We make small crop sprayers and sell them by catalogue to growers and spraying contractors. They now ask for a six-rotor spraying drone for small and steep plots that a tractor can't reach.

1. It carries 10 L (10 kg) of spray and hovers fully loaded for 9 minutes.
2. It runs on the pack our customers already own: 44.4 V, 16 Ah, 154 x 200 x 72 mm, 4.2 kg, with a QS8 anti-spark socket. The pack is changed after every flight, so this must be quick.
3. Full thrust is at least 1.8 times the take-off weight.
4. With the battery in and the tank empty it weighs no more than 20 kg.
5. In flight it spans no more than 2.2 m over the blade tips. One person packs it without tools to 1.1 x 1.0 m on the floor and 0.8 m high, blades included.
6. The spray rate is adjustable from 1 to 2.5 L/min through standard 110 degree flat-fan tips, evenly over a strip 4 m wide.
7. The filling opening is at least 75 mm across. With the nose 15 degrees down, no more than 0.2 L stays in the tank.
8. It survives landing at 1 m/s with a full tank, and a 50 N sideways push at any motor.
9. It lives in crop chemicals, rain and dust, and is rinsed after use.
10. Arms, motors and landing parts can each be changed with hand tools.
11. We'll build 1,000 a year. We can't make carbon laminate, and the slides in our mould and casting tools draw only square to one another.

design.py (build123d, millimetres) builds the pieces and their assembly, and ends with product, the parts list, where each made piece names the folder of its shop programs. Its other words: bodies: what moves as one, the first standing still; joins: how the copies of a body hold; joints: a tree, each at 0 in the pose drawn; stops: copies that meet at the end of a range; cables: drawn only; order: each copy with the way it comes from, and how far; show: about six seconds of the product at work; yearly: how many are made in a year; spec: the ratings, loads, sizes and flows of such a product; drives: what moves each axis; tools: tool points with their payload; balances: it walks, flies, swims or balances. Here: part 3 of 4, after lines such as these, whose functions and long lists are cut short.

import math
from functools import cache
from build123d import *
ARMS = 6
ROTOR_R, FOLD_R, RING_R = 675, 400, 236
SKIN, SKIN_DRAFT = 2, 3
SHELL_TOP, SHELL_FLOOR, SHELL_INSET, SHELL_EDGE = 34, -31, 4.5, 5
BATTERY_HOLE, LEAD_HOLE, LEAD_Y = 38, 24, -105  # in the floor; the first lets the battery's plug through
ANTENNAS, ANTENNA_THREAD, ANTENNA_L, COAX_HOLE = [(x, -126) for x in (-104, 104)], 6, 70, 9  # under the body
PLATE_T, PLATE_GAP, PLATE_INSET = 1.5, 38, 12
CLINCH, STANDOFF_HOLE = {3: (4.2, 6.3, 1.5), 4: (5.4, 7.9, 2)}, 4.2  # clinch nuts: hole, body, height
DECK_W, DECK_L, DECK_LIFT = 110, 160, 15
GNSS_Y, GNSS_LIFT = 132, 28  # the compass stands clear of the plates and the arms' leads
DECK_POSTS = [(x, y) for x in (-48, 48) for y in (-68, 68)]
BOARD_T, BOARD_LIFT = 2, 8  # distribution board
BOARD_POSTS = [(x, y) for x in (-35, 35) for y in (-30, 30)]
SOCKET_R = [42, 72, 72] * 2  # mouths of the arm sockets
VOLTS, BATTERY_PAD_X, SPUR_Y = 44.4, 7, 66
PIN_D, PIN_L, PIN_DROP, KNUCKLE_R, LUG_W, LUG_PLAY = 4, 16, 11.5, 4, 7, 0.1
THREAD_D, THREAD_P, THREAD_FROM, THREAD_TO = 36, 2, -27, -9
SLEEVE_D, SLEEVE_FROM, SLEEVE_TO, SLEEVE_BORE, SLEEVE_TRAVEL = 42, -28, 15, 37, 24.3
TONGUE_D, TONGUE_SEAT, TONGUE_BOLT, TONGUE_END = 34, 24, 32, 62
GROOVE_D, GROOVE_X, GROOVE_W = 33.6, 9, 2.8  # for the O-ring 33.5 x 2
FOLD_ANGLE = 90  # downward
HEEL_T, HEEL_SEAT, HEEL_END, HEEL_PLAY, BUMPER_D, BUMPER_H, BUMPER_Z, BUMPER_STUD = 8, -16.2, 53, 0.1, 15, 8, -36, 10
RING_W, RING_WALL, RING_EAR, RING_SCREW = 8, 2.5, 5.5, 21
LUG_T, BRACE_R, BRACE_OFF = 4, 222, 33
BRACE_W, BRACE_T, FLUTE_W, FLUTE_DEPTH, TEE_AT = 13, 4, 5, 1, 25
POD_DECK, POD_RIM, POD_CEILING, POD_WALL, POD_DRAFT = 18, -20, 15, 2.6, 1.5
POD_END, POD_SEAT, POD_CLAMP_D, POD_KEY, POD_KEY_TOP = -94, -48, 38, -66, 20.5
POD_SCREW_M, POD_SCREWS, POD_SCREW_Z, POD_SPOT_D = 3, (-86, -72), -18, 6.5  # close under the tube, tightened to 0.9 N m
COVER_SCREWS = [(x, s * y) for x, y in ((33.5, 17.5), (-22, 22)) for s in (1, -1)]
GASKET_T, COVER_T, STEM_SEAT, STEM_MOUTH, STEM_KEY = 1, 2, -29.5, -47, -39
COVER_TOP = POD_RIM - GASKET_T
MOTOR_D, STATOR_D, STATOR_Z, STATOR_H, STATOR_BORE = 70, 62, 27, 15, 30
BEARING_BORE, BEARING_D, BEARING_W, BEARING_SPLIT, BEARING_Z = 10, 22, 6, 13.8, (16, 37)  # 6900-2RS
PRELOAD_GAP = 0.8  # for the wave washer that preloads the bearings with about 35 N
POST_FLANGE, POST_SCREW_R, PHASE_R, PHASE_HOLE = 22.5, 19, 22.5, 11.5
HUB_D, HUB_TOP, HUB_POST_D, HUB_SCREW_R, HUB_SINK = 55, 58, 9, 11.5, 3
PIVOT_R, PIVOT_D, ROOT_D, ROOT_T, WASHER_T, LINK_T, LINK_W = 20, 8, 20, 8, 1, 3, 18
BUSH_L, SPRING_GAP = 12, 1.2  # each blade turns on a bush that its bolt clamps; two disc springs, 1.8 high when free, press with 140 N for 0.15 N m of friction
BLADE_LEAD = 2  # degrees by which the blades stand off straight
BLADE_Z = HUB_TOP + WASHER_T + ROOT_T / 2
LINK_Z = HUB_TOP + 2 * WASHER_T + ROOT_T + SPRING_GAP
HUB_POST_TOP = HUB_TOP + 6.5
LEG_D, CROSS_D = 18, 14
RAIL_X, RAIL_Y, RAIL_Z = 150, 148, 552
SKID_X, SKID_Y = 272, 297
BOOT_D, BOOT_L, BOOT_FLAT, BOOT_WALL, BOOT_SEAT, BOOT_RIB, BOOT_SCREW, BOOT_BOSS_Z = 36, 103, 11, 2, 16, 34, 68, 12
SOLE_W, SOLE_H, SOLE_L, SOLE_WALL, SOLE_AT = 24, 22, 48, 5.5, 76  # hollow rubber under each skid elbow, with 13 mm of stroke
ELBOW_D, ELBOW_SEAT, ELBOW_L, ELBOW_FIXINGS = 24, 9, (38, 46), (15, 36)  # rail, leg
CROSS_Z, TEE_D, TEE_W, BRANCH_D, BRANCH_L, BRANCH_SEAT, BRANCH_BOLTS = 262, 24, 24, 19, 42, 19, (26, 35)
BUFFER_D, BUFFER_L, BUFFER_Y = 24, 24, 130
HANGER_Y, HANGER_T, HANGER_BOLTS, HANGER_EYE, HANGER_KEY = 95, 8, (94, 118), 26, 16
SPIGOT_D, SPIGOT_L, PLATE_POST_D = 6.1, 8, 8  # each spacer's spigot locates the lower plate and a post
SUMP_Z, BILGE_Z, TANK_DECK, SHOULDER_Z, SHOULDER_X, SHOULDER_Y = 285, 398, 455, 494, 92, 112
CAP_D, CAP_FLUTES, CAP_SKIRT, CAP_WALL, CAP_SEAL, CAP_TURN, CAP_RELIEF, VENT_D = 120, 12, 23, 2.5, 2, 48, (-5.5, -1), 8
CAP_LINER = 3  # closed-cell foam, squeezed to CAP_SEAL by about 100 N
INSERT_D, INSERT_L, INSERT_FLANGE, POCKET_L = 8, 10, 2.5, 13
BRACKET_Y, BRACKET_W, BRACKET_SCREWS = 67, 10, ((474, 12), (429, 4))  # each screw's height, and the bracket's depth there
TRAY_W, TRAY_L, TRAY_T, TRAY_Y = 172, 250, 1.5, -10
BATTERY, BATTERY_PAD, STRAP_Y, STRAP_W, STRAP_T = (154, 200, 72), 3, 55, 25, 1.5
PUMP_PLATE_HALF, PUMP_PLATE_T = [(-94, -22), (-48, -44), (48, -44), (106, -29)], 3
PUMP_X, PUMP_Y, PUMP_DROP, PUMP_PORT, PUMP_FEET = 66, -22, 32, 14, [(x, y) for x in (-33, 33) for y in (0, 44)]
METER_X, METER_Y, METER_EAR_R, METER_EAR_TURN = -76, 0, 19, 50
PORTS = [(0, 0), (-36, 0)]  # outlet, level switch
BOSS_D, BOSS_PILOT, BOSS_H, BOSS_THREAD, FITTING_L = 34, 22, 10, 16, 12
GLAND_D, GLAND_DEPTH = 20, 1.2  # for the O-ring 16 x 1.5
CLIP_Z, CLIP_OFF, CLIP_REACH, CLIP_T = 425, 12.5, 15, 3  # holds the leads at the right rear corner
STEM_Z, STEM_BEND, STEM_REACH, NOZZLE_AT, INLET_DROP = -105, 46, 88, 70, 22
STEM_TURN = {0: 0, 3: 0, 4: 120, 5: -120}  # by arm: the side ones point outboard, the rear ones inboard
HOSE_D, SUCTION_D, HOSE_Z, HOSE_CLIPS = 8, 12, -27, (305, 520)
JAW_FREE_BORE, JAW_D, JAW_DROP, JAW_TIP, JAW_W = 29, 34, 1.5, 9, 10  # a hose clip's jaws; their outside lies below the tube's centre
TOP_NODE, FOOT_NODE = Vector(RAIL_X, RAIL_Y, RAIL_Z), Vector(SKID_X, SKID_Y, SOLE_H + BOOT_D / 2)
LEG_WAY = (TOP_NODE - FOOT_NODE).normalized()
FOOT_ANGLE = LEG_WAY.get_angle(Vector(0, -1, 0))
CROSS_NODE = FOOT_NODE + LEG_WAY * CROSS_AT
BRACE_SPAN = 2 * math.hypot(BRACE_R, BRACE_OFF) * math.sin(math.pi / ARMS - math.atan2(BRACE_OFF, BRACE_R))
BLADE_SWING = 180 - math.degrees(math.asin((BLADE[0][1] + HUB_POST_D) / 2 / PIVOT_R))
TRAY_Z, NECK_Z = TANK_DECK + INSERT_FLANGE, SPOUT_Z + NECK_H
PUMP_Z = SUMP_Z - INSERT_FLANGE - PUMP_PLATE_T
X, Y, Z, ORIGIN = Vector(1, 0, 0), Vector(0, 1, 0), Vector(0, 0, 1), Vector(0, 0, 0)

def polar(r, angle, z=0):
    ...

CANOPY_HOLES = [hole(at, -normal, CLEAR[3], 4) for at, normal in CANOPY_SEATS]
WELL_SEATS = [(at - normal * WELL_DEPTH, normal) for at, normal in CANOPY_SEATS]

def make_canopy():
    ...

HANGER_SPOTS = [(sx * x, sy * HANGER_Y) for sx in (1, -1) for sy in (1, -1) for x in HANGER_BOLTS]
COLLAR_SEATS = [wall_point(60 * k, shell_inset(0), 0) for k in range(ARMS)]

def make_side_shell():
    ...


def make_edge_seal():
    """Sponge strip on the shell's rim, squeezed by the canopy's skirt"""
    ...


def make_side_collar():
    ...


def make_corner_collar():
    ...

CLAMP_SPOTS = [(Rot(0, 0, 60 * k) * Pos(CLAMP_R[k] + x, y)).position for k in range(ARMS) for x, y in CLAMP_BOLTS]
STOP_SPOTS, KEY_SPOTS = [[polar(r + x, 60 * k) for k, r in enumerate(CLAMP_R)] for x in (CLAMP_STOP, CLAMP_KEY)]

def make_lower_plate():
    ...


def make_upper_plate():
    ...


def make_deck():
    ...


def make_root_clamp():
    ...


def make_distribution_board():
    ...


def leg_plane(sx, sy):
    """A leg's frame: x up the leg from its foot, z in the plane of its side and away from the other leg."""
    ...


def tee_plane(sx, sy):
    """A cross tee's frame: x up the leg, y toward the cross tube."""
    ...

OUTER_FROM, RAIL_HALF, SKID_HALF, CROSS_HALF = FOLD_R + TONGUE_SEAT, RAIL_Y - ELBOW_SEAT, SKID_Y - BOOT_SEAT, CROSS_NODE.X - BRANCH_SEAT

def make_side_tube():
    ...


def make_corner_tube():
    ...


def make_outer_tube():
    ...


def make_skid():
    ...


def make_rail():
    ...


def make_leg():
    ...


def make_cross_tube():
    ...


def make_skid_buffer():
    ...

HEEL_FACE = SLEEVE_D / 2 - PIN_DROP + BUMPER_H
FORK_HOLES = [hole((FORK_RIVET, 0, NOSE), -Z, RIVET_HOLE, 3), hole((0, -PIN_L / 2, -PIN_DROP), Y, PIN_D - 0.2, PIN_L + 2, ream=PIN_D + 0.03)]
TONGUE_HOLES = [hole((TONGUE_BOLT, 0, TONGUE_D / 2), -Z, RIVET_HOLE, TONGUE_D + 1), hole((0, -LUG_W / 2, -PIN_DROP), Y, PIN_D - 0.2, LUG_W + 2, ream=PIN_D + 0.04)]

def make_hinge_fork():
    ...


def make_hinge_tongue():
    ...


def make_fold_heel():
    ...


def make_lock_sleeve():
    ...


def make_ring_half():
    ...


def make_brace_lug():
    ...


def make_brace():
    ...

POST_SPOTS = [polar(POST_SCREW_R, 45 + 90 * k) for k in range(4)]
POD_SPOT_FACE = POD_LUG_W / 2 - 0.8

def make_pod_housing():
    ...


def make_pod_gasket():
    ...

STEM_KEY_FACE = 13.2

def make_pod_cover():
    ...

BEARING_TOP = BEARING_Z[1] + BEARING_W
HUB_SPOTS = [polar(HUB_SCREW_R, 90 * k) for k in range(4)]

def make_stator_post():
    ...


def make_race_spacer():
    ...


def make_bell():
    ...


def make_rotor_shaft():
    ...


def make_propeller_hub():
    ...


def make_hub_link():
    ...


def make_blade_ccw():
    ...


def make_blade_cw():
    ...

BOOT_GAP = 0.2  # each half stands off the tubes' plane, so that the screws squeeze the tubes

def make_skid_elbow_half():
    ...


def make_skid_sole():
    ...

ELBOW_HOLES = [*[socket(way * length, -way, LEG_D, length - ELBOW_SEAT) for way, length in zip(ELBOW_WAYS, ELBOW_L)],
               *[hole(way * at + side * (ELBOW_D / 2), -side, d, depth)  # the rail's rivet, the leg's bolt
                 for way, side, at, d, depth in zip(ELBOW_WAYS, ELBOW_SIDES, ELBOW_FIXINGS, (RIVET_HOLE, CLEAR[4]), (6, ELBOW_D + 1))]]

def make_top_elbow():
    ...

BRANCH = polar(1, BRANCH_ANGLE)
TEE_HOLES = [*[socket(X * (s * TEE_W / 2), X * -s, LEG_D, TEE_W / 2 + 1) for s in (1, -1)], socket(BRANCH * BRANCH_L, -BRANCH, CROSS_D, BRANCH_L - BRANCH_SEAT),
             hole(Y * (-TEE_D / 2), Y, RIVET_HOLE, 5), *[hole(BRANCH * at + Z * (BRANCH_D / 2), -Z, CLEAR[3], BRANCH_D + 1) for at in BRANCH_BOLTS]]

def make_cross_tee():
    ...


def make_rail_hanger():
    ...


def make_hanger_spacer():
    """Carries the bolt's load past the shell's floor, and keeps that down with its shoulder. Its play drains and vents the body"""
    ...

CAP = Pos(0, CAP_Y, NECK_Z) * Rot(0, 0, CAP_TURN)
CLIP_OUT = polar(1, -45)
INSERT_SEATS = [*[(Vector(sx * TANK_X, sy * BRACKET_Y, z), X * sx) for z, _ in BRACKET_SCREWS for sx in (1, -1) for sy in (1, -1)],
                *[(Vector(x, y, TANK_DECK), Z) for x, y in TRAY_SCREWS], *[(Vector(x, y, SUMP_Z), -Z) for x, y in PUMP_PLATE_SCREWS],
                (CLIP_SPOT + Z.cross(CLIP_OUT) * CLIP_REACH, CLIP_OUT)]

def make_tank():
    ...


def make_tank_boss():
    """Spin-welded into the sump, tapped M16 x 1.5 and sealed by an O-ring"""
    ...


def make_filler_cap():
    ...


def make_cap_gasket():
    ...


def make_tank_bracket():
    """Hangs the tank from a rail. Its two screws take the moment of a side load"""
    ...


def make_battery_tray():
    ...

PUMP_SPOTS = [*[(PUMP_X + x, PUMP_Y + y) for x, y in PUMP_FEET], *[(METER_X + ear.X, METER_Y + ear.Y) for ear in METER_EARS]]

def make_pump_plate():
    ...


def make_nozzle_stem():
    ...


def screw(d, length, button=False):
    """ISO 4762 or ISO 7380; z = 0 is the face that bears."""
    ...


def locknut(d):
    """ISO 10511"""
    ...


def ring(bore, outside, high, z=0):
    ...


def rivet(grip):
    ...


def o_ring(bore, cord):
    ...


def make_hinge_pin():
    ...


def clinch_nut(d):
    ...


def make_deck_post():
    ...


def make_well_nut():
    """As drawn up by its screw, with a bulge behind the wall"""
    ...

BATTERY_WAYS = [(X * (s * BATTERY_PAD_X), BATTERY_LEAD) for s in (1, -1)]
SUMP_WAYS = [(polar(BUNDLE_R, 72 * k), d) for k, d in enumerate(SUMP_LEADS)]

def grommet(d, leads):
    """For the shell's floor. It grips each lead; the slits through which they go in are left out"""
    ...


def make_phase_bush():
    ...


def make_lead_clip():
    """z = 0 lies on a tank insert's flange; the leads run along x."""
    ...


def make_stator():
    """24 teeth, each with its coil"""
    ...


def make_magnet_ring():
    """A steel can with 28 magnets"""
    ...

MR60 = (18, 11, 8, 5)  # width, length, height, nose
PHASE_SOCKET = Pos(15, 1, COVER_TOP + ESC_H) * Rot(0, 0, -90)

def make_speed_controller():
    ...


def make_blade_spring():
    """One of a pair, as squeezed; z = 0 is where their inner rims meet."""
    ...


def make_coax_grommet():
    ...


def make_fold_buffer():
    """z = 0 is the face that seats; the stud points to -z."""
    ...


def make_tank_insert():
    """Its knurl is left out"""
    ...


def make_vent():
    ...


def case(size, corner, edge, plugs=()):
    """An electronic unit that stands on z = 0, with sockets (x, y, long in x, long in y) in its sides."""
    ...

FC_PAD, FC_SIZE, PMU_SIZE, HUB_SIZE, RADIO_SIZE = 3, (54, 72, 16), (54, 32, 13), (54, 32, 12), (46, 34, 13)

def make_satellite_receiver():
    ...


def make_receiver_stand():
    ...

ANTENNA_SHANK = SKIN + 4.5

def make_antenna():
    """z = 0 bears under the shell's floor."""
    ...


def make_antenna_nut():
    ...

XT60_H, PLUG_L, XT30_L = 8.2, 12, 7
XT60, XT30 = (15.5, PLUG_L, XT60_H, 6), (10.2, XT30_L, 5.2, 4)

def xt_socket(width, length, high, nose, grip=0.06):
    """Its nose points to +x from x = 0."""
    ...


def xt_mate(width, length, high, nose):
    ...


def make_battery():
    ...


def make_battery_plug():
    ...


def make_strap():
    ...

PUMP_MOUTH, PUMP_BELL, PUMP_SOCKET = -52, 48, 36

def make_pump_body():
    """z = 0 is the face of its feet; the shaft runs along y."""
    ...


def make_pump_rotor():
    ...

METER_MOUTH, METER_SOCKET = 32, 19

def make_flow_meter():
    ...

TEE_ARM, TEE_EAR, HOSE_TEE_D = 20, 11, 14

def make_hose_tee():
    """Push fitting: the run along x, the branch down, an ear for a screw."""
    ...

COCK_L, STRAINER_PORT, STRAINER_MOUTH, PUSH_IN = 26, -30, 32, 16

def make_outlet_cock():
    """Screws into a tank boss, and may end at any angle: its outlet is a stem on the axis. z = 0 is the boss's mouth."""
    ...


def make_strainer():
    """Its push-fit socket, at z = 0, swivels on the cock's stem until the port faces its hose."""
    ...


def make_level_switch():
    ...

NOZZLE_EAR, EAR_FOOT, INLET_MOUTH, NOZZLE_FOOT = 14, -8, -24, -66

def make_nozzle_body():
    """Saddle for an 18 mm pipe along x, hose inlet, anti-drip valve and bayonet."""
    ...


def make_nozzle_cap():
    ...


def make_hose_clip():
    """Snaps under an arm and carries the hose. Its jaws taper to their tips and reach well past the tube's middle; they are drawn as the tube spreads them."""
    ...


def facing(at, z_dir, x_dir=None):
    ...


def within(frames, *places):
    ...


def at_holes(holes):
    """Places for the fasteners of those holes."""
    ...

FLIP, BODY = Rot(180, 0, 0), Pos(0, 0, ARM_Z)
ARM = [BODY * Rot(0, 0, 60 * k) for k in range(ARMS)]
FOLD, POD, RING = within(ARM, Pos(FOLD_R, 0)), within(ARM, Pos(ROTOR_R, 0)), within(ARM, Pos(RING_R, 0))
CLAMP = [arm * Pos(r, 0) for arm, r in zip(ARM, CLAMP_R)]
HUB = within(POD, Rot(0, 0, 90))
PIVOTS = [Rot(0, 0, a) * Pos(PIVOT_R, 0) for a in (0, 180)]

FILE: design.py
BLADE_AT = [pivot * Pos(0, 0, BLADE_Z) * Rot(0, 0, BLADE_LEAD) for pivot in PIVOTS]
SIDE_ARMS, CORNER_ARMS, SPRAY_ARMS = (0, 3), (1, 2, 4, 5), tuple(STEM_TURN)
STEM = [POD[k] * Rot(0, 0, turn) for k, turn in STEM_TURN.items()]
NOZZLE = within(STEM, Pos(NOZZLE_AT, 0, STEM_Z))
LOWER_Z, UPPER_Z = -PLATE_GAP / 2 - PLATE_T, PLATE_GAP / 2
DECK_Z, BOARD_Z = UPPER_Z + PLATE_T + DECK_LIFT, LOWER_Z + BOARD_LIFT
ON_DECK, ON_PLATE = BODY * Pos(0, 0, DECK_Z + PLATE_T), BODY * Pos(0, 0, UPPER_Z + PLATE_T)
SOCKETS = [arm * Pos(r, 0, BOARD_Z + BOARD_T) for arm, r in zip(ARM, SOCKET_R)]
SPURS = [BODY * facing((0, s * SPUR_Y - XT30[2] / 2, BOARD_Z + BOARD_T + XT30_L), Y, Z) for s in (-1, 1)]
BRACED = (0, 2, 3, 5)  # a brace joins each of these arms to the next
BRACE = [ARM[k] * Rot(0, 0, 30) * Pos(math.hypot(BRACE_R, BRACE_OFF) * math.cos(math.pi / ARMS - math.atan2(BRACE_OFF, BRACE_R)), 0, -RING_EAR) * Rot(0, 0, 90) for k in BRACED]
LUG_SIDES = [(arm % ARMS, side) for k in BRACED for arm, side in ((k, 1), (k + 1, -1))]
LUG_TURN = math.degrees(math.atan2(BRACE_OFF - RING_SCREW, BRACE_R - RING_R))
BRACE_TEES = [BRACE[3] * Pos(TEE_AT, TEE_EAR, -HOSE_TEE_D / 2 - 0.5) * Rot(0, 0, 180), BRACE[2] * Pos(-TEE_AT, TEE_EAR, -HOSE_TEE_D / 2 - 0.5) * Rot(0, 0, 180)]
CORNERS = [(-1, 1), (-1, -1), (1, 1), (1, -1)]
LEG = [Location(leg_plane(*c)) for c in CORNERS]
TEE = [Location(tee_plane(*c)) for c in CORNERS]
BRANCH_SPOTS = [facing(tee.from_local_coords(BRANCH * at), tee.z_dir * (tee.z_dir.Y * tee.origin.Y)) for tee in (tee_plane(*c) for c in CORNERS) for at in BRANCH_BOLTS]  # heads outward
FOOT = [facing(leg_plane(sx, sy).origin, (-Y * sy).cross(leg_plane(sx, sy).x_dir), -Y * sy) for sx, sy in CORNERS]
ELBOW = [facing((sx * RAIL_X, sy * RAIL_Y, RAIL_Z), (-Y * sy).cross(-leg_plane(sx, sy).x_dir), -Y * sy) for sx, sy in CORNERS]
BOOT_WAYS = (Rot(0, 0, 0), Rot(0, 0, FOOT_ANGLE))
PUMP, METER = Pos(PUMP_X, PUMP_Y, PUMP_Z), Pos(METER_X, METER_Y, PUMP_Z)
STRAINER = Pos(*PORTS[0], SUMP_Z - BOSS_H - COCK_L)
MAIN_TEE = facing((METER_X, METER_Y + METER_MOUTH + TEE_ARM, PUMP_Z - PUMP_DROP), Y, X)
PACK = Pos(0, TRAY_Y, TRAY_Z + TRAY_T + BATTERY_PAD)
INSERTS = [facing(at, out) for at, out in INSERT_SEATS]
SCREWED = [seat * Pos(0, 0, INSERT_FLANGE + t) for seat, t in zip(INSERTS, [t for _, t in BRACKET_SCREWS for _ in CORNERS] + [TRAY_T] * 4 + [PUMP_PLATE_T] * 4 + [CLIP_T])]
UNDER_PLATE = BODY * Pos(0, 0, LOWER_Z)


AT = {
    # centre body
    "Canopy": [BODY], "Side shell": [BODY], "Edge seal": [BODY],
    "Lower plate": [BODY * Pos(0, 0, LOWER_Z)], "Upper plate": [BODY * Pos(0, 0, UPPER_Z)], "Deck": [BODY * Pos(0, 0, DECK_Z)],
    "Root clamp": within(CLAMP, FLIP, Pos()),
    "Clamp bolt": [ON_PLATE * Pos(at) for at in CLAMP_SPOTS],
    "Clinch nut": [UNDER_PLATE * Pos(at) * FLIP for at in CLAMP_SPOTS],
    "Arm stop screw": [place for at in STOP_SPOTS for place in (UNDER_PLATE * Pos(at) * FLIP, ON_PLATE * Pos(at))],
    "Cradle screw": [UNDER_PLATE * Pos(at) * FLIP for at in KEY_SPOTS], "Arm key screw": [ON_PLATE * Pos(at) for at in KEY_SPOTS],
    "Side collar": [BODY * facing(COLLAR_SEATS[k][0], polar(1, 60 * k), polar(1, 60 * k + 90)) for k in SIDE_ARMS],
    "Corner collar": [BODY * facing(at, at, normal - at * (normal.dot(at) / at.dot(at))) for at, normal in (COLLAR_SEATS[k] for k in CORNER_ARMS)],
    "Well nut": within([BODY], *[facing(at, normal) for at, normal in WELL_SEATS]),
    "Sealing washer": within([BODY], *at_holes(CANOPY_HOLES)), "Canopy screw": within(within([BODY], *at_holes(CANOPY_HOLES)), Pos(0, 0, 0.8)),
    "Battery grommet": [BODY * Pos(0, 0, SHELL_FLOOR)], "Lead grommet": [BODY * Pos(0, LEAD_Y, SHELL_FLOOR)],
    "Hanger spacer": [BODY * Pos(x, y, SHELL_FLOOR) for x, y in HANGER_SPOTS],
    "Hanger bolt": [ON_PLATE * Pos(x, y) for x, y in HANGER_SPOTS],
    "Plate post": [BODY * Pos(x, y, LOWER_Z + PLATE_T) for x, y in HANGER_SPOTS],
    # electronics
    "Distribution board": [BODY * Pos(0, 0, BOARD_Z)],
    "Board standoff": [BODY * Pos(x, y, LOWER_Z) for x, y in BOARD_POSTS],
    "Board screw": [BODY * Pos(x, y, BOARD_Z + BOARD_T) for x, y in BOARD_POSTS],
    "Arm socket": SOCKETS, "Arm plug": SOCKETS, "Spur socket": SPURS, "Spur plug": SPURS,
    "Deck nut": [BODY * Pos(x, y, UPPER_Z) * FLIP for x, y in DECK_POSTS],
    "Deck post": [ON_PLATE * Pos(x, y) for x, y in DECK_POSTS], "Deck screw": [ON_DECK * Pos(x, y) for x, y in DECK_POSTS],
    "Damping pad": [ON_DECK], "Flight controller": [ON_DECK * Pos(0, 0, FC_PAD)], "Power module": [ON_DECK * Pos(0, 60)], "CAN hub": [ON_DECK * Pos(0, -60)],
    "Receiver stand": [ON_PLATE * Pos(0, GNSS_Y)], "Satellite receiver": [ON_PLATE * Pos(0, GNSS_Y, GNSS_LIFT)], "Radio receiver": [ON_PLATE * Pos(0, -135)],
    "Antenna": [BODY * Pos(x, y, SHELL_FLOOR) for x, y in ANTENNAS], "Antenna nut": [BODY * Pos(x, y, SHELL_FLOOR + SKIN) for x, y in ANTENNAS],
    "Coax grommet": [BODY * Pos(x, y, z) for z in (LOWER_Z, UPPER_Z) for x, y in ANTENNAS],
    # arms
    "Side tube": [CLAMP[k] for k in SIDE_ARMS], "Corner tube": [CLAMP[k] for k in CORNER_ARMS], "Outer tube": within(FOLD, Pos(TONGUE_SEAT, 0)),
    "Hinge fork": FOLD, "Hinge tongue": FOLD, "Lock sleeve": FOLD,
    "Hinge pin": within(FOLD, facing((0, PIN_L / 2, -PIN_DROP), -Y)),
    "Sleeve O-ring": within(FOLD, facing(X * (GROOVE_X + GROOVE_W / 2), X)),
    "Fork rivet": within(FOLD, *at_holes(FORK_HOLES[:1])), "Tongue bolt": within(FOLD, *at_holes(TONGUE_HOLES[:1])),
    "Fold heel": within(FOLD, facing(Y * (HEEL_T / 2), -Y, X)), "Fold buffer": within(FOLD, facing((HEEL_FACE, 0, BUMPER_Z), -X)),
    "Ring half": within(RING, FLIP, Pos()),
    "Ring screw": within(RING, Pos(0, RING_SCREW, RING_EAR), Pos(0, -RING_SCREW, RING_EAR)),
    "Ring nut": [RING[k] * Pos(0, side * RING_SCREW, -RING_EAR) * FLIP for k in range(ARMS) for side in (1, -1) if (k, side) not in LUG_SIDES],
    "Brace lug": [RING[k] * Pos(0, side * RING_SCREW, -RING_EAR - LUG_T) * Rot(0, 0, side * LUG_TURN) for k, side in LUG_SIDES],
    "Brace": BRACE, "Brace screw": within(BRACE, *[Pos(s * BRACE_SPAN / 2, 0, BRACE_T) for s in (-1, 1)]),
    # pods
    "Pod housing": POD, "Pod cover": POD, "Pod gasket": within(POD, Pos(0, 0, COVER_TOP - 0.1 * GASKET_T)), "Speed controller": POD, "Phase bush": within(POD, Pos(PHASE_R, 0)),
    "Phase plug": within(POD, PHASE_SOCKET),
    "Cover screw": within(POD, *[Pos(x, y, COVER_TOP - COVER_T) * FLIP for x, y in COVER_SCREWS]),
    "Pod clamp screw": within(POD, *[facing((x, -POD_SPOT_FACE, POD_SCREW_Z), -Y) for x in POD_SCREWS]),
    "Pod key screw": within(POD, Pos(POD_KEY, 0, POD_KEY_TOP)),
    "Stator post": POD, "Stator": POD, "Magnet ring": HUB, "Bell": HUB, "Rotor shaft": HUB, "Propeller hub": HUB,
    "Motor screw": within(POD, *[Pos(at + Z * POD_CEILING) * FLIP for at in POST_SPOTS]),
    "Bearing outer": within(POD, *[Pos(0, 0, z) for z in BEARING_Z]), "Bearing inner": within(POD, *[Pos(0, 0, z) for z in BEARING_Z]),
    "Race spacer": within(POD, Pos(0, 0, BEARING_Z[0] + BEARING_W)), "Preload washer": within(POD, Pos(0, 0, BEARING_TOP)),
    "Shaft washer": within(POD, Pos(0, 0, BEARING_Z[0]) * FLIP), "Shaft screw": within(POD, Pos(0, 0, BEARING_Z[0] - 1) * FLIP),
    "Hub screw": within(HUB, *[Pos(at + Z * (HUB_TOP - HUB_SINK)) for at in HUB_SPOTS]),
    "Hub link": within(HUB, Pos(0, 0, LINK_Z)), "Centre screw": within(HUB, Pos(0, 0, HUB_POST_TOP)),
    "Blade CW": within(HUB[0::2], *BLADE_AT), "Blade CCW": within(HUB[1::2], *BLADE_AT),
    "Blade washer": within(within(HUB, *PIVOTS), Pos(0, 0, HUB_TOP), Pos(0, 0, LINK_Z - SPRING_GAP - WASHER_T)),
    "Blade bush": within(within(HUB, *PIVOTS), Pos(0, 0, LINK_Z - BUSH_L)), "Blade spring": within(within(within(HUB, *PIVOTS), Pos(0, 0, LINK_Z - SPRING_GAP / 2)), FLIP, Pos()),
    "Blade bolt": within(within(HUB, *PIVOTS), Pos(0, 0, LINK_Z + LINK_T)),
    # undercarriage
    "Leg": within(LEG, Pos(BOOT_SEAT, 0)),
    "Skid": [FOOT[k] * Pos(BOOT_SEAT, 0) for k in (0, 2)],
    "Rail": [facing((sx * RAIL_X, sx * RAIL_HALF, RAIL_Z), Z, -Y * sx) for sx in (-1, 1)],
    "Cross tube": [facing((-CROSS_HALF, sy * CROSS_NODE.Y, CROSS_Z), (0, sy * LEG_WAY.Y, LEG_WAY.Z), X) for sy in (1, -1)],
    "Skid buffer": [Pos(sx * SKID_X, sy * BUFFER_Y - BUFFER_L / 2, FOOT_NODE.Z) * Rot(0, 0, 90) for sx, sy in CORNERS],
    "Skid sole": [Pos(sx * SKID_X, sy * (SKID_Y - SOLE_AT) - SOLE_L / 2, FOOT_NODE.Z) * Rot(0, 0, 90) for sx, sy in CORNERS],
    "Skid elbow half": within(FOOT, Pos(0, 0, BOOT_GAP), Rot(0, 0, FOOT_ANGLE) * FLIP * Pos(0, 0, BOOT_GAP)),
    "Elbow screw": within(within(FOOT, *BOOT_WAYS), Pos(BOOT_SCREW, 0, BOOT_BOSS_Z + BOOT_GAP)),
    "Elbow nut": within(within(FOOT, *BOOT_WAYS), Pos(BOOT_SCREW, 0, -BOOT_BOSS_Z - BOOT_GAP) * FLIP),
    "Top elbow": ELBOW, "Elbow rivet": within(ELBOW, *at_holes(ELBOW_HOLES[2:3])),
    "Leg bolt": within(ELBOW, *at_holes(ELBOW_HOLES[3:])), "Leg nut": within(within(ELBOW, *at_holes(ELBOW_HOLES[3:])), Pos(0, 0, -ELBOW_D) * FLIP),

    "Cross tee": TEE, "Tee rivet": within(TEE, *at_holes(TEE_HOLES[3:4])),
    "Branch bolt": within(BRANCH_SPOTS, Pos(0, 0, BRANCH_D / 2)), "Branch nut": within(BRANCH_SPOTS, Pos(0, 0, -BRANCH_D / 2) * FLIP),
    "Rail hanger": [facing((sx * RAIL_X, sy * HANGER_Y + sx * HANGER_T / 2, RAIL_Z), -Y * sx, X * sx) for sx, sy in CORNERS],
    "Hanger key screw": [Pos(sx * RAIL_X, sy * HANGER_Y, RAIL_Z - HANGER_KEY) * FLIP for sx, sy in CORNERS],
    # tank and spray gear
    "Tank": [Pos()], "Filler cap": [CAP], "Cap vent": [CAP], "Cap gasket": [CAP * Pos(0, 0, CAP_SEAL - CAP_LINER)],
    "Tank insert": INSERTS, "Bracket screw": SCREWED[:4], "Tank screw": SCREWED[4:],
    "Lead clip": [facing(INSERT_SEATS[-1][0], CLIP_OUT, Z) * Pos(0, 0, INSERT_FLANGE)],
    "Tank bracket": [facing((0, sy * BRACKET_Y + sx * BRACKET_W / 2, 0), -Y * sx, X * sx) for sx, sy in CORNERS],
    "Rail bolt": [Pos(sx * RAIL_X, sy * BRACKET_Y, RAIL_Z + LEG_D / 2) for sx, sy in CORNERS],
    "Battery tray": [Pos(0, TRAY_Y, TRAY_Z)], "Battery pad": [Pos(0, TRAY_Y, TRAY_Z + TRAY_T)],
    "Battery": [PACK], "Battery plug": [PACK], "Battery strap": [PACK * Pos(0, s * STRAP_Y) for s in (1, -1)],
    "Tank boss": [Pos(x, y, SUMP_Z) for x, y in PORTS], "Outlet cock": [Pos(*PORTS[0], SUMP_Z - BOSS_H)], "Strainer": [STRAINER], "Level switch": [Pos(*PORTS[1], SUMP_Z - BOSS_H)],
    "Port O-ring": [Pos(x, y, SUMP_Z - BOSS_H + GLAND_DEPTH / 2) for x, y in PORTS],
    "Pump plate": [Pos(0, 0, PUMP_Z)], "Pump body": [PUMP], "Pump rotor": [PUMP * facing((0, PUMP_BELL, -PUMP_DROP), Y)], "Flow meter": [METER],
    "Pump screw": [Pos(x, y, PUMP_Z - 3) * FLIP for x, y in PUMP_SPOTS],
    "Hose tee": [MAIN_TEE, *BRACE_TEES], "Tee screw": within(BRACE_TEES, Pos(0, TEE_EAR, HOSE_TEE_D / 2 - 2.5) * FLIP),
    "Hose clip": [ARM[k] * Pos(r, 0) for k in SPRAY_ARMS for r in HOSE_CLIPS],
    "Nozzle stem": STEM, "Stem screw": [POD[k] * facing((-STEM_KEY_FACE, 0, STEM_KEY), -X) for k in SPRAY_ARMS],
    "Nozzle body": NOZZLE, "Nozzle cap": within(NOZZLE, Pos(0, 0, NOZZLE_FOOT)), "Nozzle screw": within(NOZZLE, Pos(0, NOZZLE_EAR, 4.5)),
}


def copies(name, shape):
    return [place * shape for place in AT[name]]


# thread, length, button head
SCREWS = {"Clamp bolt": (4, 45, False), "Hanger bolt": (4, 60, False), "Canopy screw": (3, 16, True), "Board screw": (3, 8, False),
          "Deck screw": (3, 8, False), "Ring screw": (3, 16, True), "Brace screw": (4, 8, True), "Cover screw": (3, 8, False),
          "Pod clamp screw": (POD_SCREW_M, 20, False), "Pod key screw": (4, 8, True), "Motor screw": (3, 8, False), "Shaft screw": (4, 8, True),
          "Hub screw": (3, 8, False), "Centre screw": (3, 20, False), "Elbow screw": (4, 30, False), "Hanger key screw": (4, 8, True),
          "Tank screw": (5, 12, True), "Rail bolt": (4, 30, True), "Pump screw": (3, 6, False), "Tee screw": (3, 6, False),
          "Stem screw": (4, 6, True), "Nozzle screw": (3, 12, False), "Blade bolt": (4, 22, True), "Tongue bolt": (4, 40, True),
          "Arm stop screw": (4, 8, True), "Arm key screw": (4, 8, True), "Cradle screw": (4, 5, True), "Bracket screw": (5, 20, True),
          "Leg bolt": (4, 30, True), "Branch bolt": (3, 25, True)}

if __name__ == "__main__":
    assembly = Compound(children=[
        *copies("Canopy", make_canopy()),  # Canopy
        *copies("Side shell", make_side_shell()),  # Side shell
        *copies("Lower plate", make_lower_plate()),  # Lower plate
        *copies("Upper plate", make_upper_plate()),  # Upper plate
        *copies("Deck", make_deck()),  # Deck
        *copies("Root clamp", make_root_clamp()),  # Root clamp
        *copies("Side collar", make_side_collar()),  # Side collar
        *copies("Corner collar", make_corner_collar()),  # Corner collar
        *copies("Hanger spacer", make_hanger_spacer()),  # Hanger spacer
        *copies("Distribution board", make_distribution_board()),  # Distribution board
        *copies("Side tube", make_side_tube()),  # Side tube
        *copies("Corner tube", make_corner_tube()),  # Corner tube
        *copies("Outer tube", make_outer_tube()),  # Outer tube
        *copies("Hinge fork", make_hinge_fork()),  # Hinge fork
        *copies("Hinge tongue", make_hinge_tongue()),  # Hinge tongue
        *copies("Lock sleeve", make_lock_sleeve()),  # Lock sleeve
        *copies("Fold heel", make_fold_heel()),  # Fold heel
        *copies("Ring half", make_ring_half()),  # Ring half
        *copies("Brace lug", make_brace_lug()),  # Brace lug
        *copies("Brace", make_brace()),  # Brace
        *copies("Pod housing", make_pod_housing()),  # Pod housing
        *copies("Pod cover", make_pod_cover()),  # Pod cover
        *copies("Pod gasket", make_pod_gasket()),  # Pod gasket
        *copies("Stator post", make_stator_post()),  # Stator post
        *copies("Race spacer", make_race_spacer()),  # Race spacer
        *copies("Bell", make_bell()),  # Bell
        *copies("Rotor shaft", make_rotor_shaft()),  # Rotor shaft
        *copies("Propeller hub", make_propeller_hub()),  # Propeller hub
        *copies("Hub link", make_hub_link()),  # Hub link
        *copies("Blade CW", make_blade_cw()),  # Blade CW
        *copies("Blade CCW", make_blade_ccw()),  # Blade CCW
        *copies("Leg", make_leg()),  # Leg
        *copies("Skid", make_skid()),  # Skid
        *copies("Rail", make_rail()),  # Rail
        *copies("Cross tube", make_cross_tube()),  # Cross tube
        *copies("Skid buffer", make_skid_buffer()),  # Skid buffer
        *copies("Skid sole", make_skid_sole()),  # Skid sole
        *copies("Skid elbow half", make_skid_elbow_half()),  # Skid elbow half
        *copies("Top elbow", make_top_elbow()),  # Top elbow
        *copies("Cross tee", make_cross_tee()),  # Cross tee
        *copies("Rail hanger", make_rail_hanger()),  # Rail hanger
        *copies("Tank", make_tank()),  # Tank
        *copies("Tank boss", make_tank_boss()),  # Tank boss
        *copies("Filler cap", make_filler_cap()),  # Filler cap
        *copies("Cap gasket", make_cap_gasket()),  # Cap gasket
        *copies("Tank bracket", make_tank_bracket()),  # Tank bracket
        *copies("Battery tray", make_battery_tray()),  # Battery tray
        *copies("Pump plate", make_pump_plate()),  # Pump plate
        *copies("Nozzle stem", make_nozzle_stem()),  # Nozzle stem
        *copies("Edge seal", make_edge_seal()),  # Edge seal
        *copies("Clinch nut", clinch_nut(4)),  # Clinch nut
        *copies("Deck nut", clinch_nut(3)),  # Deck nut
        *copies("Well nut", make_well_nut()),  # Well nut
        *copies("Sealing washer", ring(3, 7, 1)),  # Sealing washer
        *copies("Battery grommet", grommet(BATTERY_HOLE, BATTERY_WAYS)),  # Battery grommet
        *copies("Lead grommet", grommet(LEAD_HOLE, SUMP_WAYS)),  # Lead grommet
        *copies("Lead clip", make_lead_clip()),  # Lead clip
        *copies("Plate post", ring(SPIGOT_D + 0.2, PLATE_POST_D, PLATE_GAP)),  # Plate post
        *copies("Board standoff", ring(3, STANDOFF_HOLE, BOARD_LIFT)),  # Board standoff
        *copies("Arm socket", xt_socket(*XT60)),  # Arm socket
        *copies("Arm plug", xt_mate(*XT60)),  # Arm plug
        *copies("Spur socket", xt_socket(*XT30)),  # Spur socket
        *copies("Spur plug", xt_mate(*XT30)),  # Spur plug
        *copies("Deck post", make_deck_post()),  # Deck post
        *copies("Damping pad", case((FC_SIZE[0] - 6, FC_SIZE[1] - 6, FC_PAD), 3, 0.3)),  # Damping pad
        *copies("Flight controller", case(FC_SIZE, 5, 2, [(0, 0, FC_SIZE[0] + 3, 60)])),  # Flight controller
        *copies("Power module", case(PMU_SIZE, 4, 1.5, [(0, PMU_SIZE[1] / 2, 30, 3), (PMU_SIZE[0] / 2, 0, 3, 14)])),  # Power module
        *copies("CAN hub", case(HUB_SIZE, 4, 1.5, [(0, -HUB_SIZE[1] / 2, 40, 3), (HUB_SIZE[0] / 2, 0, 3, 14)])),  # CAN hub
        *copies("Satellite receiver", make_satellite_receiver()),  # Satellite receiver
        *copies("Radio receiver", case(RADIO_SIZE, 3, 1, [(0, RADIO_SIZE[1] / 2, 20, 3), (0, 0, RADIO_SIZE[0] + 3, 7)])),  # Radio receiver
        *copies("Receiver stand", make_receiver_stand()),  # Receiver stand
        *copies("Antenna", make_antenna()),  # Antenna
        *copies("Antenna nut", make_antenna_nut()),  # Antenna nut
        *copies("Coax grommet", make_coax_grommet()),  # Coax grommet
        *copies("Fold buffer", make_fold_buffer()),  # Fold buffer
        *copies("Hinge pin", make_hinge_pin()),  # Hinge pin
        *copies("Sleeve O-ring", o_ring(33.5, 2)),  # Sleeve O-ring
        *copies("Port O-ring", o_ring(BOSS_THREAD, 1.5)),  # Port O-ring
        *copies("Fork rivet", rivet(3)),  # Fork rivet
        *copies("Elbow rivet", rivet(6)),  # Elbow rivet
        *copies("Tee rivet", rivet(5.5)),  # Tee rivet
        *copies("Ring nut", locknut(3)),  # Ring nut
        *copies("Elbow nut", locknut(4)),  # Elbow nut
        *copies("Leg nut", locknut(4)),  # Leg nut
        *copies("Branch nut", locknut(3)),  # Branch nut
        *copies("Speed controller", make_speed_controller()),  # Speed controller
        *copies("Phase bush", make_phase_bush()),  # Phase bush
        *copies("Phase plug", xt_mate(*MR60)),  # Phase plug
        *copies("Stator", make_stator()),  # Stator
        *copies("Magnet ring", make_magnet_ring()),  # Magnet ring
        *copies("Bearing outer", ring(BEARING_SPLIT + 0.2, BEARING_D, BEARING_W)),  # Bearing outer
        *copies("Bearing inner", ring(BEARING_BORE, BEARING_SPLIT, BEARING_W)),  # Bearing inner
        *copies("Shaft washer", ring(4.3, 12, 1)),  # Shaft washer
        *copies("Preload washer", ring(BEARING_BORE + 0.2, 13.6, PRELOAD_GAP)),  # Preload washer
        *copies("Blade bush", ring(4.2, PIVOT_D, BUSH_L)),  # Blade bush
        *copies("Blade spring", make_blade_spring()),  # Blade spring
        *copies("Blade washer", ring(PIVOT_D + 0.2, 17, WASHER_T)),  # Blade washer
        *copies("Cap vent", make_vent()),  # Cap vent
        *copies("Tank insert", make_tank_insert()),  # Tank insert
        *copies("Battery pad", case((BATTERY[0] - 8, BATTERY[1] - 8, BATTERY_PAD), 6, 0.2)),  # Battery pad
        *copies("Battery", make_battery()),  # Battery
        *copies("Battery plug", make_battery_plug()),  # Battery plug
        *copies("Battery strap", make_strap()),  # Battery strap
        *copies("Outlet cock", make_outlet_cock()),  # Outlet cock
        *copies("Strainer", make_strainer()),  # Strainer
        *copies("Level switch", make_level_switch()),  # Level switch
        *copies("Pump body", make_pump_body()),  # Pump body
        *copies("Pump rotor", make_pump_rotor()),  # Pump rotor
        *copies("Flow meter", make_flow_meter()),  # Flow meter
        *copies("Hose tee", make_hose_tee()),  # Hose tee
        *copies("Hose clip", make_hose_clip()),  # Hose clip
        *copies("Nozzle body", make_nozzle_body()),  # Nozzle body
        *copies("Nozzle cap", make_nozzle_cap()),  # Nozzle cap
        *copies("Clamp bolt", screw(*SCREWS["Clamp bolt"])),  # Clamp bolt
        *copies("Hanger bolt", screw(*SCREWS["Hanger bolt"])),  # Hanger bolt
        *copies("Canopy screw", screw(*SCREWS["Canopy screw"])),  # Canopy screw
        *copies("Board screw", screw(*SCREWS["Board screw"])),  # Board screw
        *copies("Deck screw", screw(*SCREWS["Deck screw"])),  # Deck screw
        *copies("Ring screw", screw(*SCREWS["Ring screw"])),  # Ring screw
        *copies("Brace screw", screw(*SCREWS["Brace screw"])),  # Brace screw
        *copies("Cover screw", screw(*SCREWS["Cover screw"])),  # Cover screw
        *copies("Pod clamp screw", screw(*SCREWS["Pod clamp screw"])),  # Pod clamp screw
        *copies("Pod key screw", screw(*SCREWS["Pod key screw"])),  # Pod key screw
        *copies("Motor screw", screw(*SCREWS["Motor screw"])),  # Motor screw
        *copies("Shaft screw", screw(*SCREWS["Shaft screw"])),  # Shaft screw
        *copies("Hub screw", screw(*SCREWS["Hub screw"])),  # Hub screw
        *copies("Centre screw", screw(*SCREWS["Centre screw"])),  # Centre screw
        *copies("Elbow screw", screw(*SCREWS["Elbow screw"])),  # Elbow screw
        *copies("Hanger key screw", screw(*SCREWS["Hanger key screw"])),  # Hanger key screw
        *copies("Tank screw", screw(*SCREWS["Tank screw"])),  # Tank screw
        *copies("Rail bolt", screw(*SCREWS["Rail bolt"])),  # Rail bolt
        *copies("Pump screw", screw(*SCREWS["Pump screw"])),  # Pump screw
        *copies("Tee screw", screw(*SCREWS["Tee screw"])),  # Tee screw
        *copies("Stem screw", screw(*SCREWS["Stem screw"])),  # Stem screw
        *copies("Nozzle screw", screw(*SCREWS["Nozzle screw"])),  # Nozzle screw
        *copies("Blade bolt", screw(*SCREWS["Blade bolt"])),  # Blade bolt
        *copies("Tongue bolt", screw(*SCREWS["Tongue bolt"])),  # Tongue bolt
        *copies("Arm stop screw", screw(*SCREWS["Arm stop screw"])),  # Arm stop screw
        *copies("Arm key screw", screw(*SCREWS["Arm key screw"])),  # Arm key screw
        *copies("Cradle screw", screw(*SCREWS["Cradle screw"])),  # Cradle screw
        *copies("Bracket screw", screw(*SCREWS["Bracket screw"])),  # Bracket screw
        *copies("Leg bolt", screw(*SCREWS["Leg bolt"])),  # Leg bolt
        *copies("Branch bolt", screw(*SCREWS["Branch bolt"])),  # Branch bolt
    ])

# ---------------------------------------------------------------- the product

AL7075, AL6061, AL5052, A380, A356 = "aluminium 7075-T6", "aluminium 6061-T6", "aluminium 5052-H32", "aluminium A380", "aluminium A356"
NYLON, EPDM, FKM = "PA6-GF30", "rubber EPDM", "rubber FKM"
CARBON, BLACK, GREY, SILVER = "#2a2a2c anodised", "#333335 anodised", "#808184 anodised", "#9c9da0 anodised"
GREY_PAINT, BLACK_PAINT, MOULDED, RUBBER = "#808184 paint", "#333335 paint", "#262627 plastic", "black rubber"
MADE = {
    "Canopy": ("ASA", "#f5222a plastic"),
    "Side shell": ("ASA", "#f5222a plastic"),
    "Lower plate": (AL6061, CARBON),
    "Upper plate": (AL6061, CARBON),
    "Deck": (AL6061, CARBON),
    "Root clamp": (AL6061, BLACK),
    "Side collar": (EPDM, RUBBER),
    "Corner collar": (EPDM, RUBBER),
    "Hanger spacer": (AL6061, "aluminium"),
    "Distribution board": ("FR4", None),
    "Side tube": (AL7075, CARBON),
    "Corner tube": (AL7075, CARBON),
    "Outer tube": (AL7075, CARBON),
    "Hinge fork": (AL7075, BLACK),
    "Hinge tongue": (AL7075, BLACK),
    "Lock sleeve": (AL6061, BLACK),
    "Fold heel": (AL6061, BLACK),
    "Ring half": (NYLON, MOULDED),
    "Brace lug": (AL6061, "aluminium"),
    "Brace": (AL6061, GREY),
    "Pod housing": (A380, GREY_PAINT),
    "Pod cover": (A380, GREY_PAINT),
    "Pod gasket": (EPDM, RUBBER),
    "Stator post": (AL6061, BLACK),
    "Race spacer": (AL6061, "aluminium"),
    "Bell": (AL6061, GREY),
    "Rotor shaft": ("stainless steel 420", "stainless steel"),
    "Propeller hub": (AL7075, SILVER),
    "Hub link": (AL7075, SILVER),
    "Blade CW": (NYLON, MOULDED),
    "Blade CCW": (NYLON, MOULDED),
    "Leg": (AL6061, GREY),
    "Skid": (AL6061, BLACK),
    "Rail": (AL6061, BLACK),
    "Cross tube": (AL6061, BLACK),
    "Skid buffer": (EPDM, RUBBER),
    "Skid sole": (EPDM, RUBBER),
    "Skid elbow half": (NYLON, MOULDED),
    "Top elbow": (A356, GREY_PAINT),
    "Cross tee": (A356, BLACK_PAINT),
    "Rail hanger": (AL6061, BLACK),
    "Tank": ("HDPE", "#f1f1ee plastic"),
    "Tank boss": ("HDPE", "#f1f1ee plastic"),
    "Filler cap": ("PP", "#47484a plastic"),
    "Cap gasket": ("foam", "white plastic"),
    "Tank bracket": (AL6061, BLACK),
    "Battery tray": (AL5052, BLACK),
    "Pump plate": (AL6061, BLACK),
    "Nozzle stem": (AL6061, BLACK),
}


def bought(name, finish, material, grams, *threads, **more):
    """threads: male, diameter, pitch, from, to"""
    listed = [dict(zip(("male", "d", "pitch", "from", "to"), thread)) for thread in threads]
    return {"bought": name, "finish": finish, "material": material, "grams": grams, **({"threads": listed} if listed else {}), **more}


MOTOR_NAME = "frameless brushless outrunner motor 6215, sensorless, 180 rpm/V 44.4 V 2000 W"
PUMP_NAME, NOZZLE_NAME = "brushless pump motor 44.4 V 60 W with diaphragm head 5 L/min, bypass valve 4.5 bar and driver", "anti-drip nozzle body with flat-fan tip 110-015"
SELF_LOCKING = ("Canopy screw", "Elbow screw", "Leg bolt", "Branch bolt", "Nozzle screw")  # in rubber, plastic or a locknut
PIECES = {
    **{name: {"folder": name.lower().replace(" ", "_"), "material": material, **({"finish": finish} if finish else {})} for name, (material, finish) in MADE.items()},
    **{name: {"bought": f"{'ISO7380' if button else 'ISO4762'} M{d}x{length} A2" + " thread lock" * (name not in SELF_LOCKING), "finish": "stainless steel"}
       for name, (d, length, button) in SCREWS.items()},
    **{name: {"bought": size, "finish": "stainless steel"} for name, size in {
        "Clinch nut": "CLINCH M4", "Deck nut": "CLINCH M3", "Board standoff": f"STANDOFF M3x{BOARD_LIFT}", "Hinge pin": f"ISO2338 {PIN_D}x{PIN_L}",
        "Fork rivet": "RIVET 4x3", "Elbow rivet": "RIVET 4x6", "Tee rivet": "RIVET 4x5.5", "Antenna nut": "ISO4035 M6x0.75",
        "Ring nut": "ISO10511 M3", "Elbow nut": "ISO10511 M4", "Leg nut": "ISO10511 M4", "Branch nut": "ISO10511 M3"}.items()},
    "Sleeve O-ring": {"bought": "ORING 33.5x2"}, "Port O-ring": {"bought": "ORING 16x1.5", "material": FKM},
    "Bearing outer": {"bought": "BEARING 6900"}, "Bearing inner": {"bought": "BEARING 6900"},
    "Edge seal": bought("self-adhesive EPDM sponge edge seal, by the metre", RUBBER, "foam", 6),
    "Well nut": bought("rubber well nut M3", RUBBER, EPDM, 1, (False, 3, 0.5, [0, 0, -3], [0, 0, -9])),
    "Sealing washer": bought("EPDM sealing washer 3 x 7 x 1", RUBBER, EPDM, 0.05),
    "Battery grommet": bought("split strain-relief grommet 38, two ways", RUBBER, EPDM, 11),
    "Lead grommet": bought("split strain-relief grommet 24, five ways", RUBBER, EPDM, 4),
    "Phase bush": bought("cable grommet 11.5, three ways", RUBBER, EPDM, 0.8),
    "Coax grommet": bought("cable grommet 9 x 5", RUBBER, EPDM, 0.5),
    "Lead clip": bought("P-clip 13, for M5", MOULDED, "PA6", 2),
    "Fold buffer": bought("polyurethane buffer 15 x 8, 90 Shore A, with M4 stud, thread lock", RUBBER, "TPU", 4, (True, 4, 0.7, [0, 0, 0], [0, 0, -BUMPER_STUD])),
    "Phase plug": bought("MR60 three-pole plug 60 A", "yellow plastic", "PA6 V0", 4),
    "Arm socket": bought("XT60PW-F socket 60 A", "yellow plastic", "PA6 V0", 4),
    "Arm plug": bought("XT60 plug 60 A", "yellow plastic", "PA6 V0", 4),
    "Spur socket": bought("XT30UPB-F socket 15 A", "yellow plastic", "PA6 V0", 1),
    "Spur plug": bought("XT30 plug 15 A", "yellow plastic", "PA6 V0", 1),
    "Plate post": bought("round spacer 8 x 6.3 x 38", "aluminium", AL6061, 2),
    "Deck post": bought("hexagon spacer M3 x 15", "aluminium", AL6061, 1, (True, 3, 0.5, [0, 0, 0], [0, 0, -5]), (False, 3, 0.5, [0, 0, DECK_LIFT], [0, 0, DECK_LIFT - 8])),
    "Damping pad": bought("self-adhesive damping foam pad", "dark grey plastic", "foam", 2),
    "Flight controller": bought("flight controller 5 V 3 W with gyros, accelerometers and barometer", "#44484e paint", AL6061, 87),
    "Power module": bought("power module 44.4 V to 5 V 3 A", BLACK, AL6061, 40),
    "CAN hub": bought("CAN and sensor hub 5 V", MOULDED, "ABS", 25),
    "Satellite receiver": bought("GNSS receiver with compass 5 V", MOULDED, "ABS", 45),
    "Radio receiver": bought("radio receiver 2.4 GHz 5 V", MOULDED, "ABS", 20),
    "Receiver stand": bought("self-adhesive GNSS stand 28 mm", MOULDED, "PA6", 11),
    "Antenna": bought("bulkhead dipole antenna 2.4 GHz with coaxial lead", MOULDED, "ABS", 8, (True, ANTENNA_THREAD, 0.75, [0, 0, 0], [0, 0, ANTENNA_SHANK])),
    "Speed controller": bought("potted sensorless speed controller (ESC) 44.4 V 80 A", MOULDED, AL6061, 62),
    "Stator": bought(MOTOR_NAME, "copper", "electrical steel M270-35A", 205),
    "Magnet ring": bought(MOTOR_NAME, "#38393b paint", "mild steel S235", 98),
    "Shaft washer": bought("washer DIN 9021 M4", "stainless steel", "stainless steel 304", 0.8),
    "Preload washer": bought("wave spring washer 10.2 x 13.6 x 0.2, free height 1.3", "stainless steel", "stainless spring steel 301", 0.1),
    "Blade washer": bought("PTFE friction washer 17 x 8.2 x 1", "white plastic", "PTFE", 0.4),
    "Blade spring": bought("disc spring DIN 2093 C 16 x 8.2 x 0.4, free height 0.9", "stainless steel", "stainless spring steel 301", 0.45),
    "Blade bush": bought("round spacer 8 x 4.2 x 12", "stainless steel", "stainless steel 304", 3.5),
    "Cap vent": bought("umbrella vent valve 8", "#47484a plastic", FKM, 0.8),
    "Tank insert": bought("flanged and knurled heat-set insert M5 x 10", "stainless steel", "stainless steel 304", 4, (False, 5, 0.8, [0, 0, INSERT_FLANGE], [0, 0, -INSERT_L])),
    "Battery": bought("lithium polymer battery 12S 44.4 V 16 Ah with protection board, 250 A fuse and thermistor", "#2f3440 plastic", "ABS", 4200),
    "Battery pad": bought("self-adhesive anti-slip foam mat", "dark grey plastic", "foam", 9),
    "Battery plug": bought("QS8-S anti-spark plug 110 A, 300 A peak", MOULDED, "PA6 V0", 30),
    "Battery strap": bought("webbing strap 25 mm with cam buckle", "black plastic", "fabric", 18),
    "Outlet cock": bought("mini ball cock M16 x 1.5 with 12 mm stem", MOULDED, "PP", 12, (True, BOSS_THREAD, 1.5, [0, 0, 0], [0, 0, FITTING_L])),
    "Strainer": bought("50-mesh bowl strainer with 12 mm push-fit ports", MOULDED, "PP", 28),
    "Level switch": bought("optical level sensor M16 x 1.5, 5 V", MOULDED, "PP", 12, (True, BOSS_THREAD, 1.5, [0, 0, 0], [0, 0, FITTING_L])),
    "Pump body": bought(PUMP_NAME, MOULDED, NYLON, 320),
    "Pump rotor": bought(PUMP_NAME, GREY, AL6061, 68),
    "Flow meter": bought("turbine flow meter 5 V, 0.3 to 6 L/min", "white plastic", "acetal (POM)", 35),
    "Hose tee": bought("push-fit tee 8 mm", MOULDED, "PBT-GF30", 12),
    "Hose clip": bought(f"snap-on hose clip 30 / 8, free bore {JAW_FREE_BORE}", MOULDED, "PA6", 2.7),
    "Nozzle body": bought(NOZZLE_NAME, MOULDED, "acetal (POM)", 42, (False, 3, 0.5, [0, NOZZLE_EAR, -0.75], [0, NOZZLE_EAR, EAR_FOOT])),
    "Nozzle cap": bought(NOZZLE_NAME, "#22a52c plastic", "acetal (POM)", 8),
}
for name, (male, d, pitch, start, end) in {
        "Hinge fork": (True, THREAD_D, THREAD_P, [THREAD_FROM, 0, 0], [THREAD_TO, 0, 0]), "Lock sleeve": (False, THREAD_D, THREAD_P, [SLEEVE_FROM, 0, 0], [2, 0, 0])}.items():
    PIECES[name]["threads"] = [{"male": male, "d": d, "pitch": pitch, "from": start, "to": end}]


def named(name, which=None):
    """Names of a piece's copies, counted from 0; all of them if which is left out."""
    return [f"{name}-{i + 1}" for i in (range(len(AT[name])) if which is None else which)]


def share(name, k, among=ARMS):
    """The copies of a piece that belong to the k-th of several like groups."""
    each = len(AT[name]) // among
    return range(k * each, (k + 1) * each)


def of(k, *names, among=ARMS):
    return [copy for name in names for copy in named(name, share(name, k, among))]


def one(name, k=0):
    return f"{name}-{k + 1}"


def point(place, *at):
    return (place * Pos(*at)).position


def way(place, local):
    return point(place, local) - place.position


def listed(v):
    return [round(c, 4) for c in v]


def inner_tube_of(k):
    return ("Side tube", SIDE_ARMS.index(k)) if k in SIDE_ARMS else ("Corner tube", CORNER_ARMS.index(k))


def blade_of(k, j):
    return ("Blade CCW" if k % 2 else "Blade CW", k // 2 * 2 + j)


def spray_gear(k):
    if k not in SPRAY_ARMS:
        return []
    i = SPRAY_ARMS.index(k)
    return [one("Hose clip", 2 * i + 1), *[one(name, i) for name in ("Nozzle stem", "Stem screw", "Nozzle body", "Nozzle cap", "Nozzle screw")]]


BODIES = {"frame": [], "filler cap": ["Filler cap-1", "Cap vent-1", "Cap gasket-1"], "pump rotor": ["Pump rotor-1"]}
JOINTS, STOPS, JOINS, DRIVES = [], [], [], []
UNLOCKED = 360 * SLEEVE_TRAVEL / THREAD_P
for k in range(ARMS):
    n = k + 1
    BODIES[f"sleeve {n}"] = of(k, "Lock sleeve")
    BODIES[f"arm {n}"] = spray_gear(k) + of(
        k, "Hinge tongue", "Sleeve O-ring", "Tongue bolt", "Fold heel", "Fold buffer", "Outer tube", "Pod housing", "Pod cover", "Pod gasket", "Speed controller",
        "Phase bush", "Phase plug", "Cover screw", "Pod clamp screw", "Pod key screw", "Stator post", "Stator", "Motor screw", "Bearing outer", "Race spacer")
    BODIES[f"rotor {n}"] = of(k, "Magnet ring", "Bell", "Rotor shaft", "Bearing inner", "Shaft washer", "Shaft screw", "Propeller hub", "Hub screw", "Hub link",
                              "Preload washer", "Centre screw", "Blade bush", "Blade washer", "Blade spring", "Blade bolt")
    JOINTS += [
        {"name": f"lock {n}", "type": "screw", "on": "frame", "moves": f"sleeve {n}", "at": listed(FOLD[k].position), "axis": listed(way(ARM[k], -X)),
         "pitch": THREAD_P, "range": [0, UNLOCKED], "holds_by": of(k, "Sleeve O-ring", "Lock sleeve")},
        {"name": f"fold {n}", "type": "hinge", "on": "frame", "moves": f"arm {n}", "at": listed(point(FOLD[k], 0, 0, -PIN_DROP)), "axis": listed(way(ARM[k], Y)),
         "range": [0, FOLD_ANGLE], "after": {f"lock {n}": UNLOCKED}, "holds_by": of(k, "Lock sleeve", "Hinge tongue")},
        {"name": f"rotor {n}", "type": "hinge", "on": f"arm {n}", "moves": f"rotor {n}", "at": listed(point(POD[k], 0, 0, STATOR_Z)), "axis": [0, 0, 1 if k % 2 else -1]}]
    STOPS += [{"joint": f"fold {n}", "at": 0, "between": of(k, "Hinge tongue", "Hinge fork")}, {"joint": f"fold {n}", "at": FOLD_ANGLE, "between": of(k, "Fold buffer", "Lock sleeve")}]
    DRIVES.append({"joint": f"rotor {n}", "by": of(k, "Stator", "Magnet ring"), "rated": 1.4, "peak": 2.7, "speed": 6200 * 6})
    for j, letter in enumerate("ab"):
        swing = [-BLADE_SWING - BLADE_LEAD, BLADE_SWING - BLADE_LEAD]
        BODIES[f"blade {n}{letter}"] = [one(*blade_of(k, j))]
        JOINTS.append({"name": f"blade {n}{letter}", "type": "hinge", "on": f"rotor {n}", "moves": f"blade {n}{letter}", "at": listed((HUB[k] * BLADE_AT[j]).position),
                       "axis": [0, 0, 1], "range": swing, "holds_by": [one("Blade washer", 4 * k + 2 * j + 1), one(*blade_of(k, j))]})
        STOPS += [{"joint": f"blade {n}{letter}", "at": at, "between": [one(*blade_of(k, j)), one("Propeller hub", k)]} for at in swing]
    JOINS += [[one(*inner_tube_of(k)), one("Hinge fork", k), "glue"], *[[one(a, k), one(b, k), how] for a, b, how in (
        ("Outer tube", "Hinge tongue", "glue"), ("Hinge pin", "Hinge fork", "glue"), ("Outer tube", "Pod housing", "clamp"), ("Stator", "Stator post", "glue"),
        ("Magnet ring", "Bell", "glue"), ("Rotor shaft", "Bell", "press"), ("Speed controller", "Pod cover", "glue"), ("Phase bush", "Pod housing", "press"),
        ("Phase plug", "Speed controller", "press"), ("Arm plug", "Arm socket", "press"))],
        *[[bearing, one("Stator post", k), "press"] for bearing in of(k, "Bearing outer")], *[[bearing, one("Rotor shaft", k), "glue"] for bearing in of(k, "Bearing inner")],
        [one("Arm socket", k), "Distribution board-1", "solder"],
        [one("Side collar", SIDE_ARMS.index(k)) if k in SIDE_ARMS else one("Corner collar", CORNER_ARMS.index(k)), one(*inner_tube_of(k)), "press"]]
for i, k in enumerate(SPRAY_ARMS):
    JOINS += [[one("Hose clip", 2 * i), one(*inner_tube_of(k)), "clamp"], [one("Hose clip", 2 * i + 1), one("Outer tube", k), "clamp"], [one("Nozzle body", i), one("Nozzle stem", i), "clamp"]]
for i, (sx, sy) in enumerate(CORNERS):
    # A rail with its hangers and elbows is one spare part, and so is a leg with its tee: all between them is bolted.
    JOINS += [[one("Top elbow", i), one("Rail", i // 2), "glue"], [one("Rail hanger", i), one("Rail", i // 2), "glue"], [one("Skid buffer", i), one("Skid", i // 2), "press"],
              *[[one("Skid sole", i), half, "glue"] for half in of(i, "Skid elbow half", among=len(CORNERS))]]
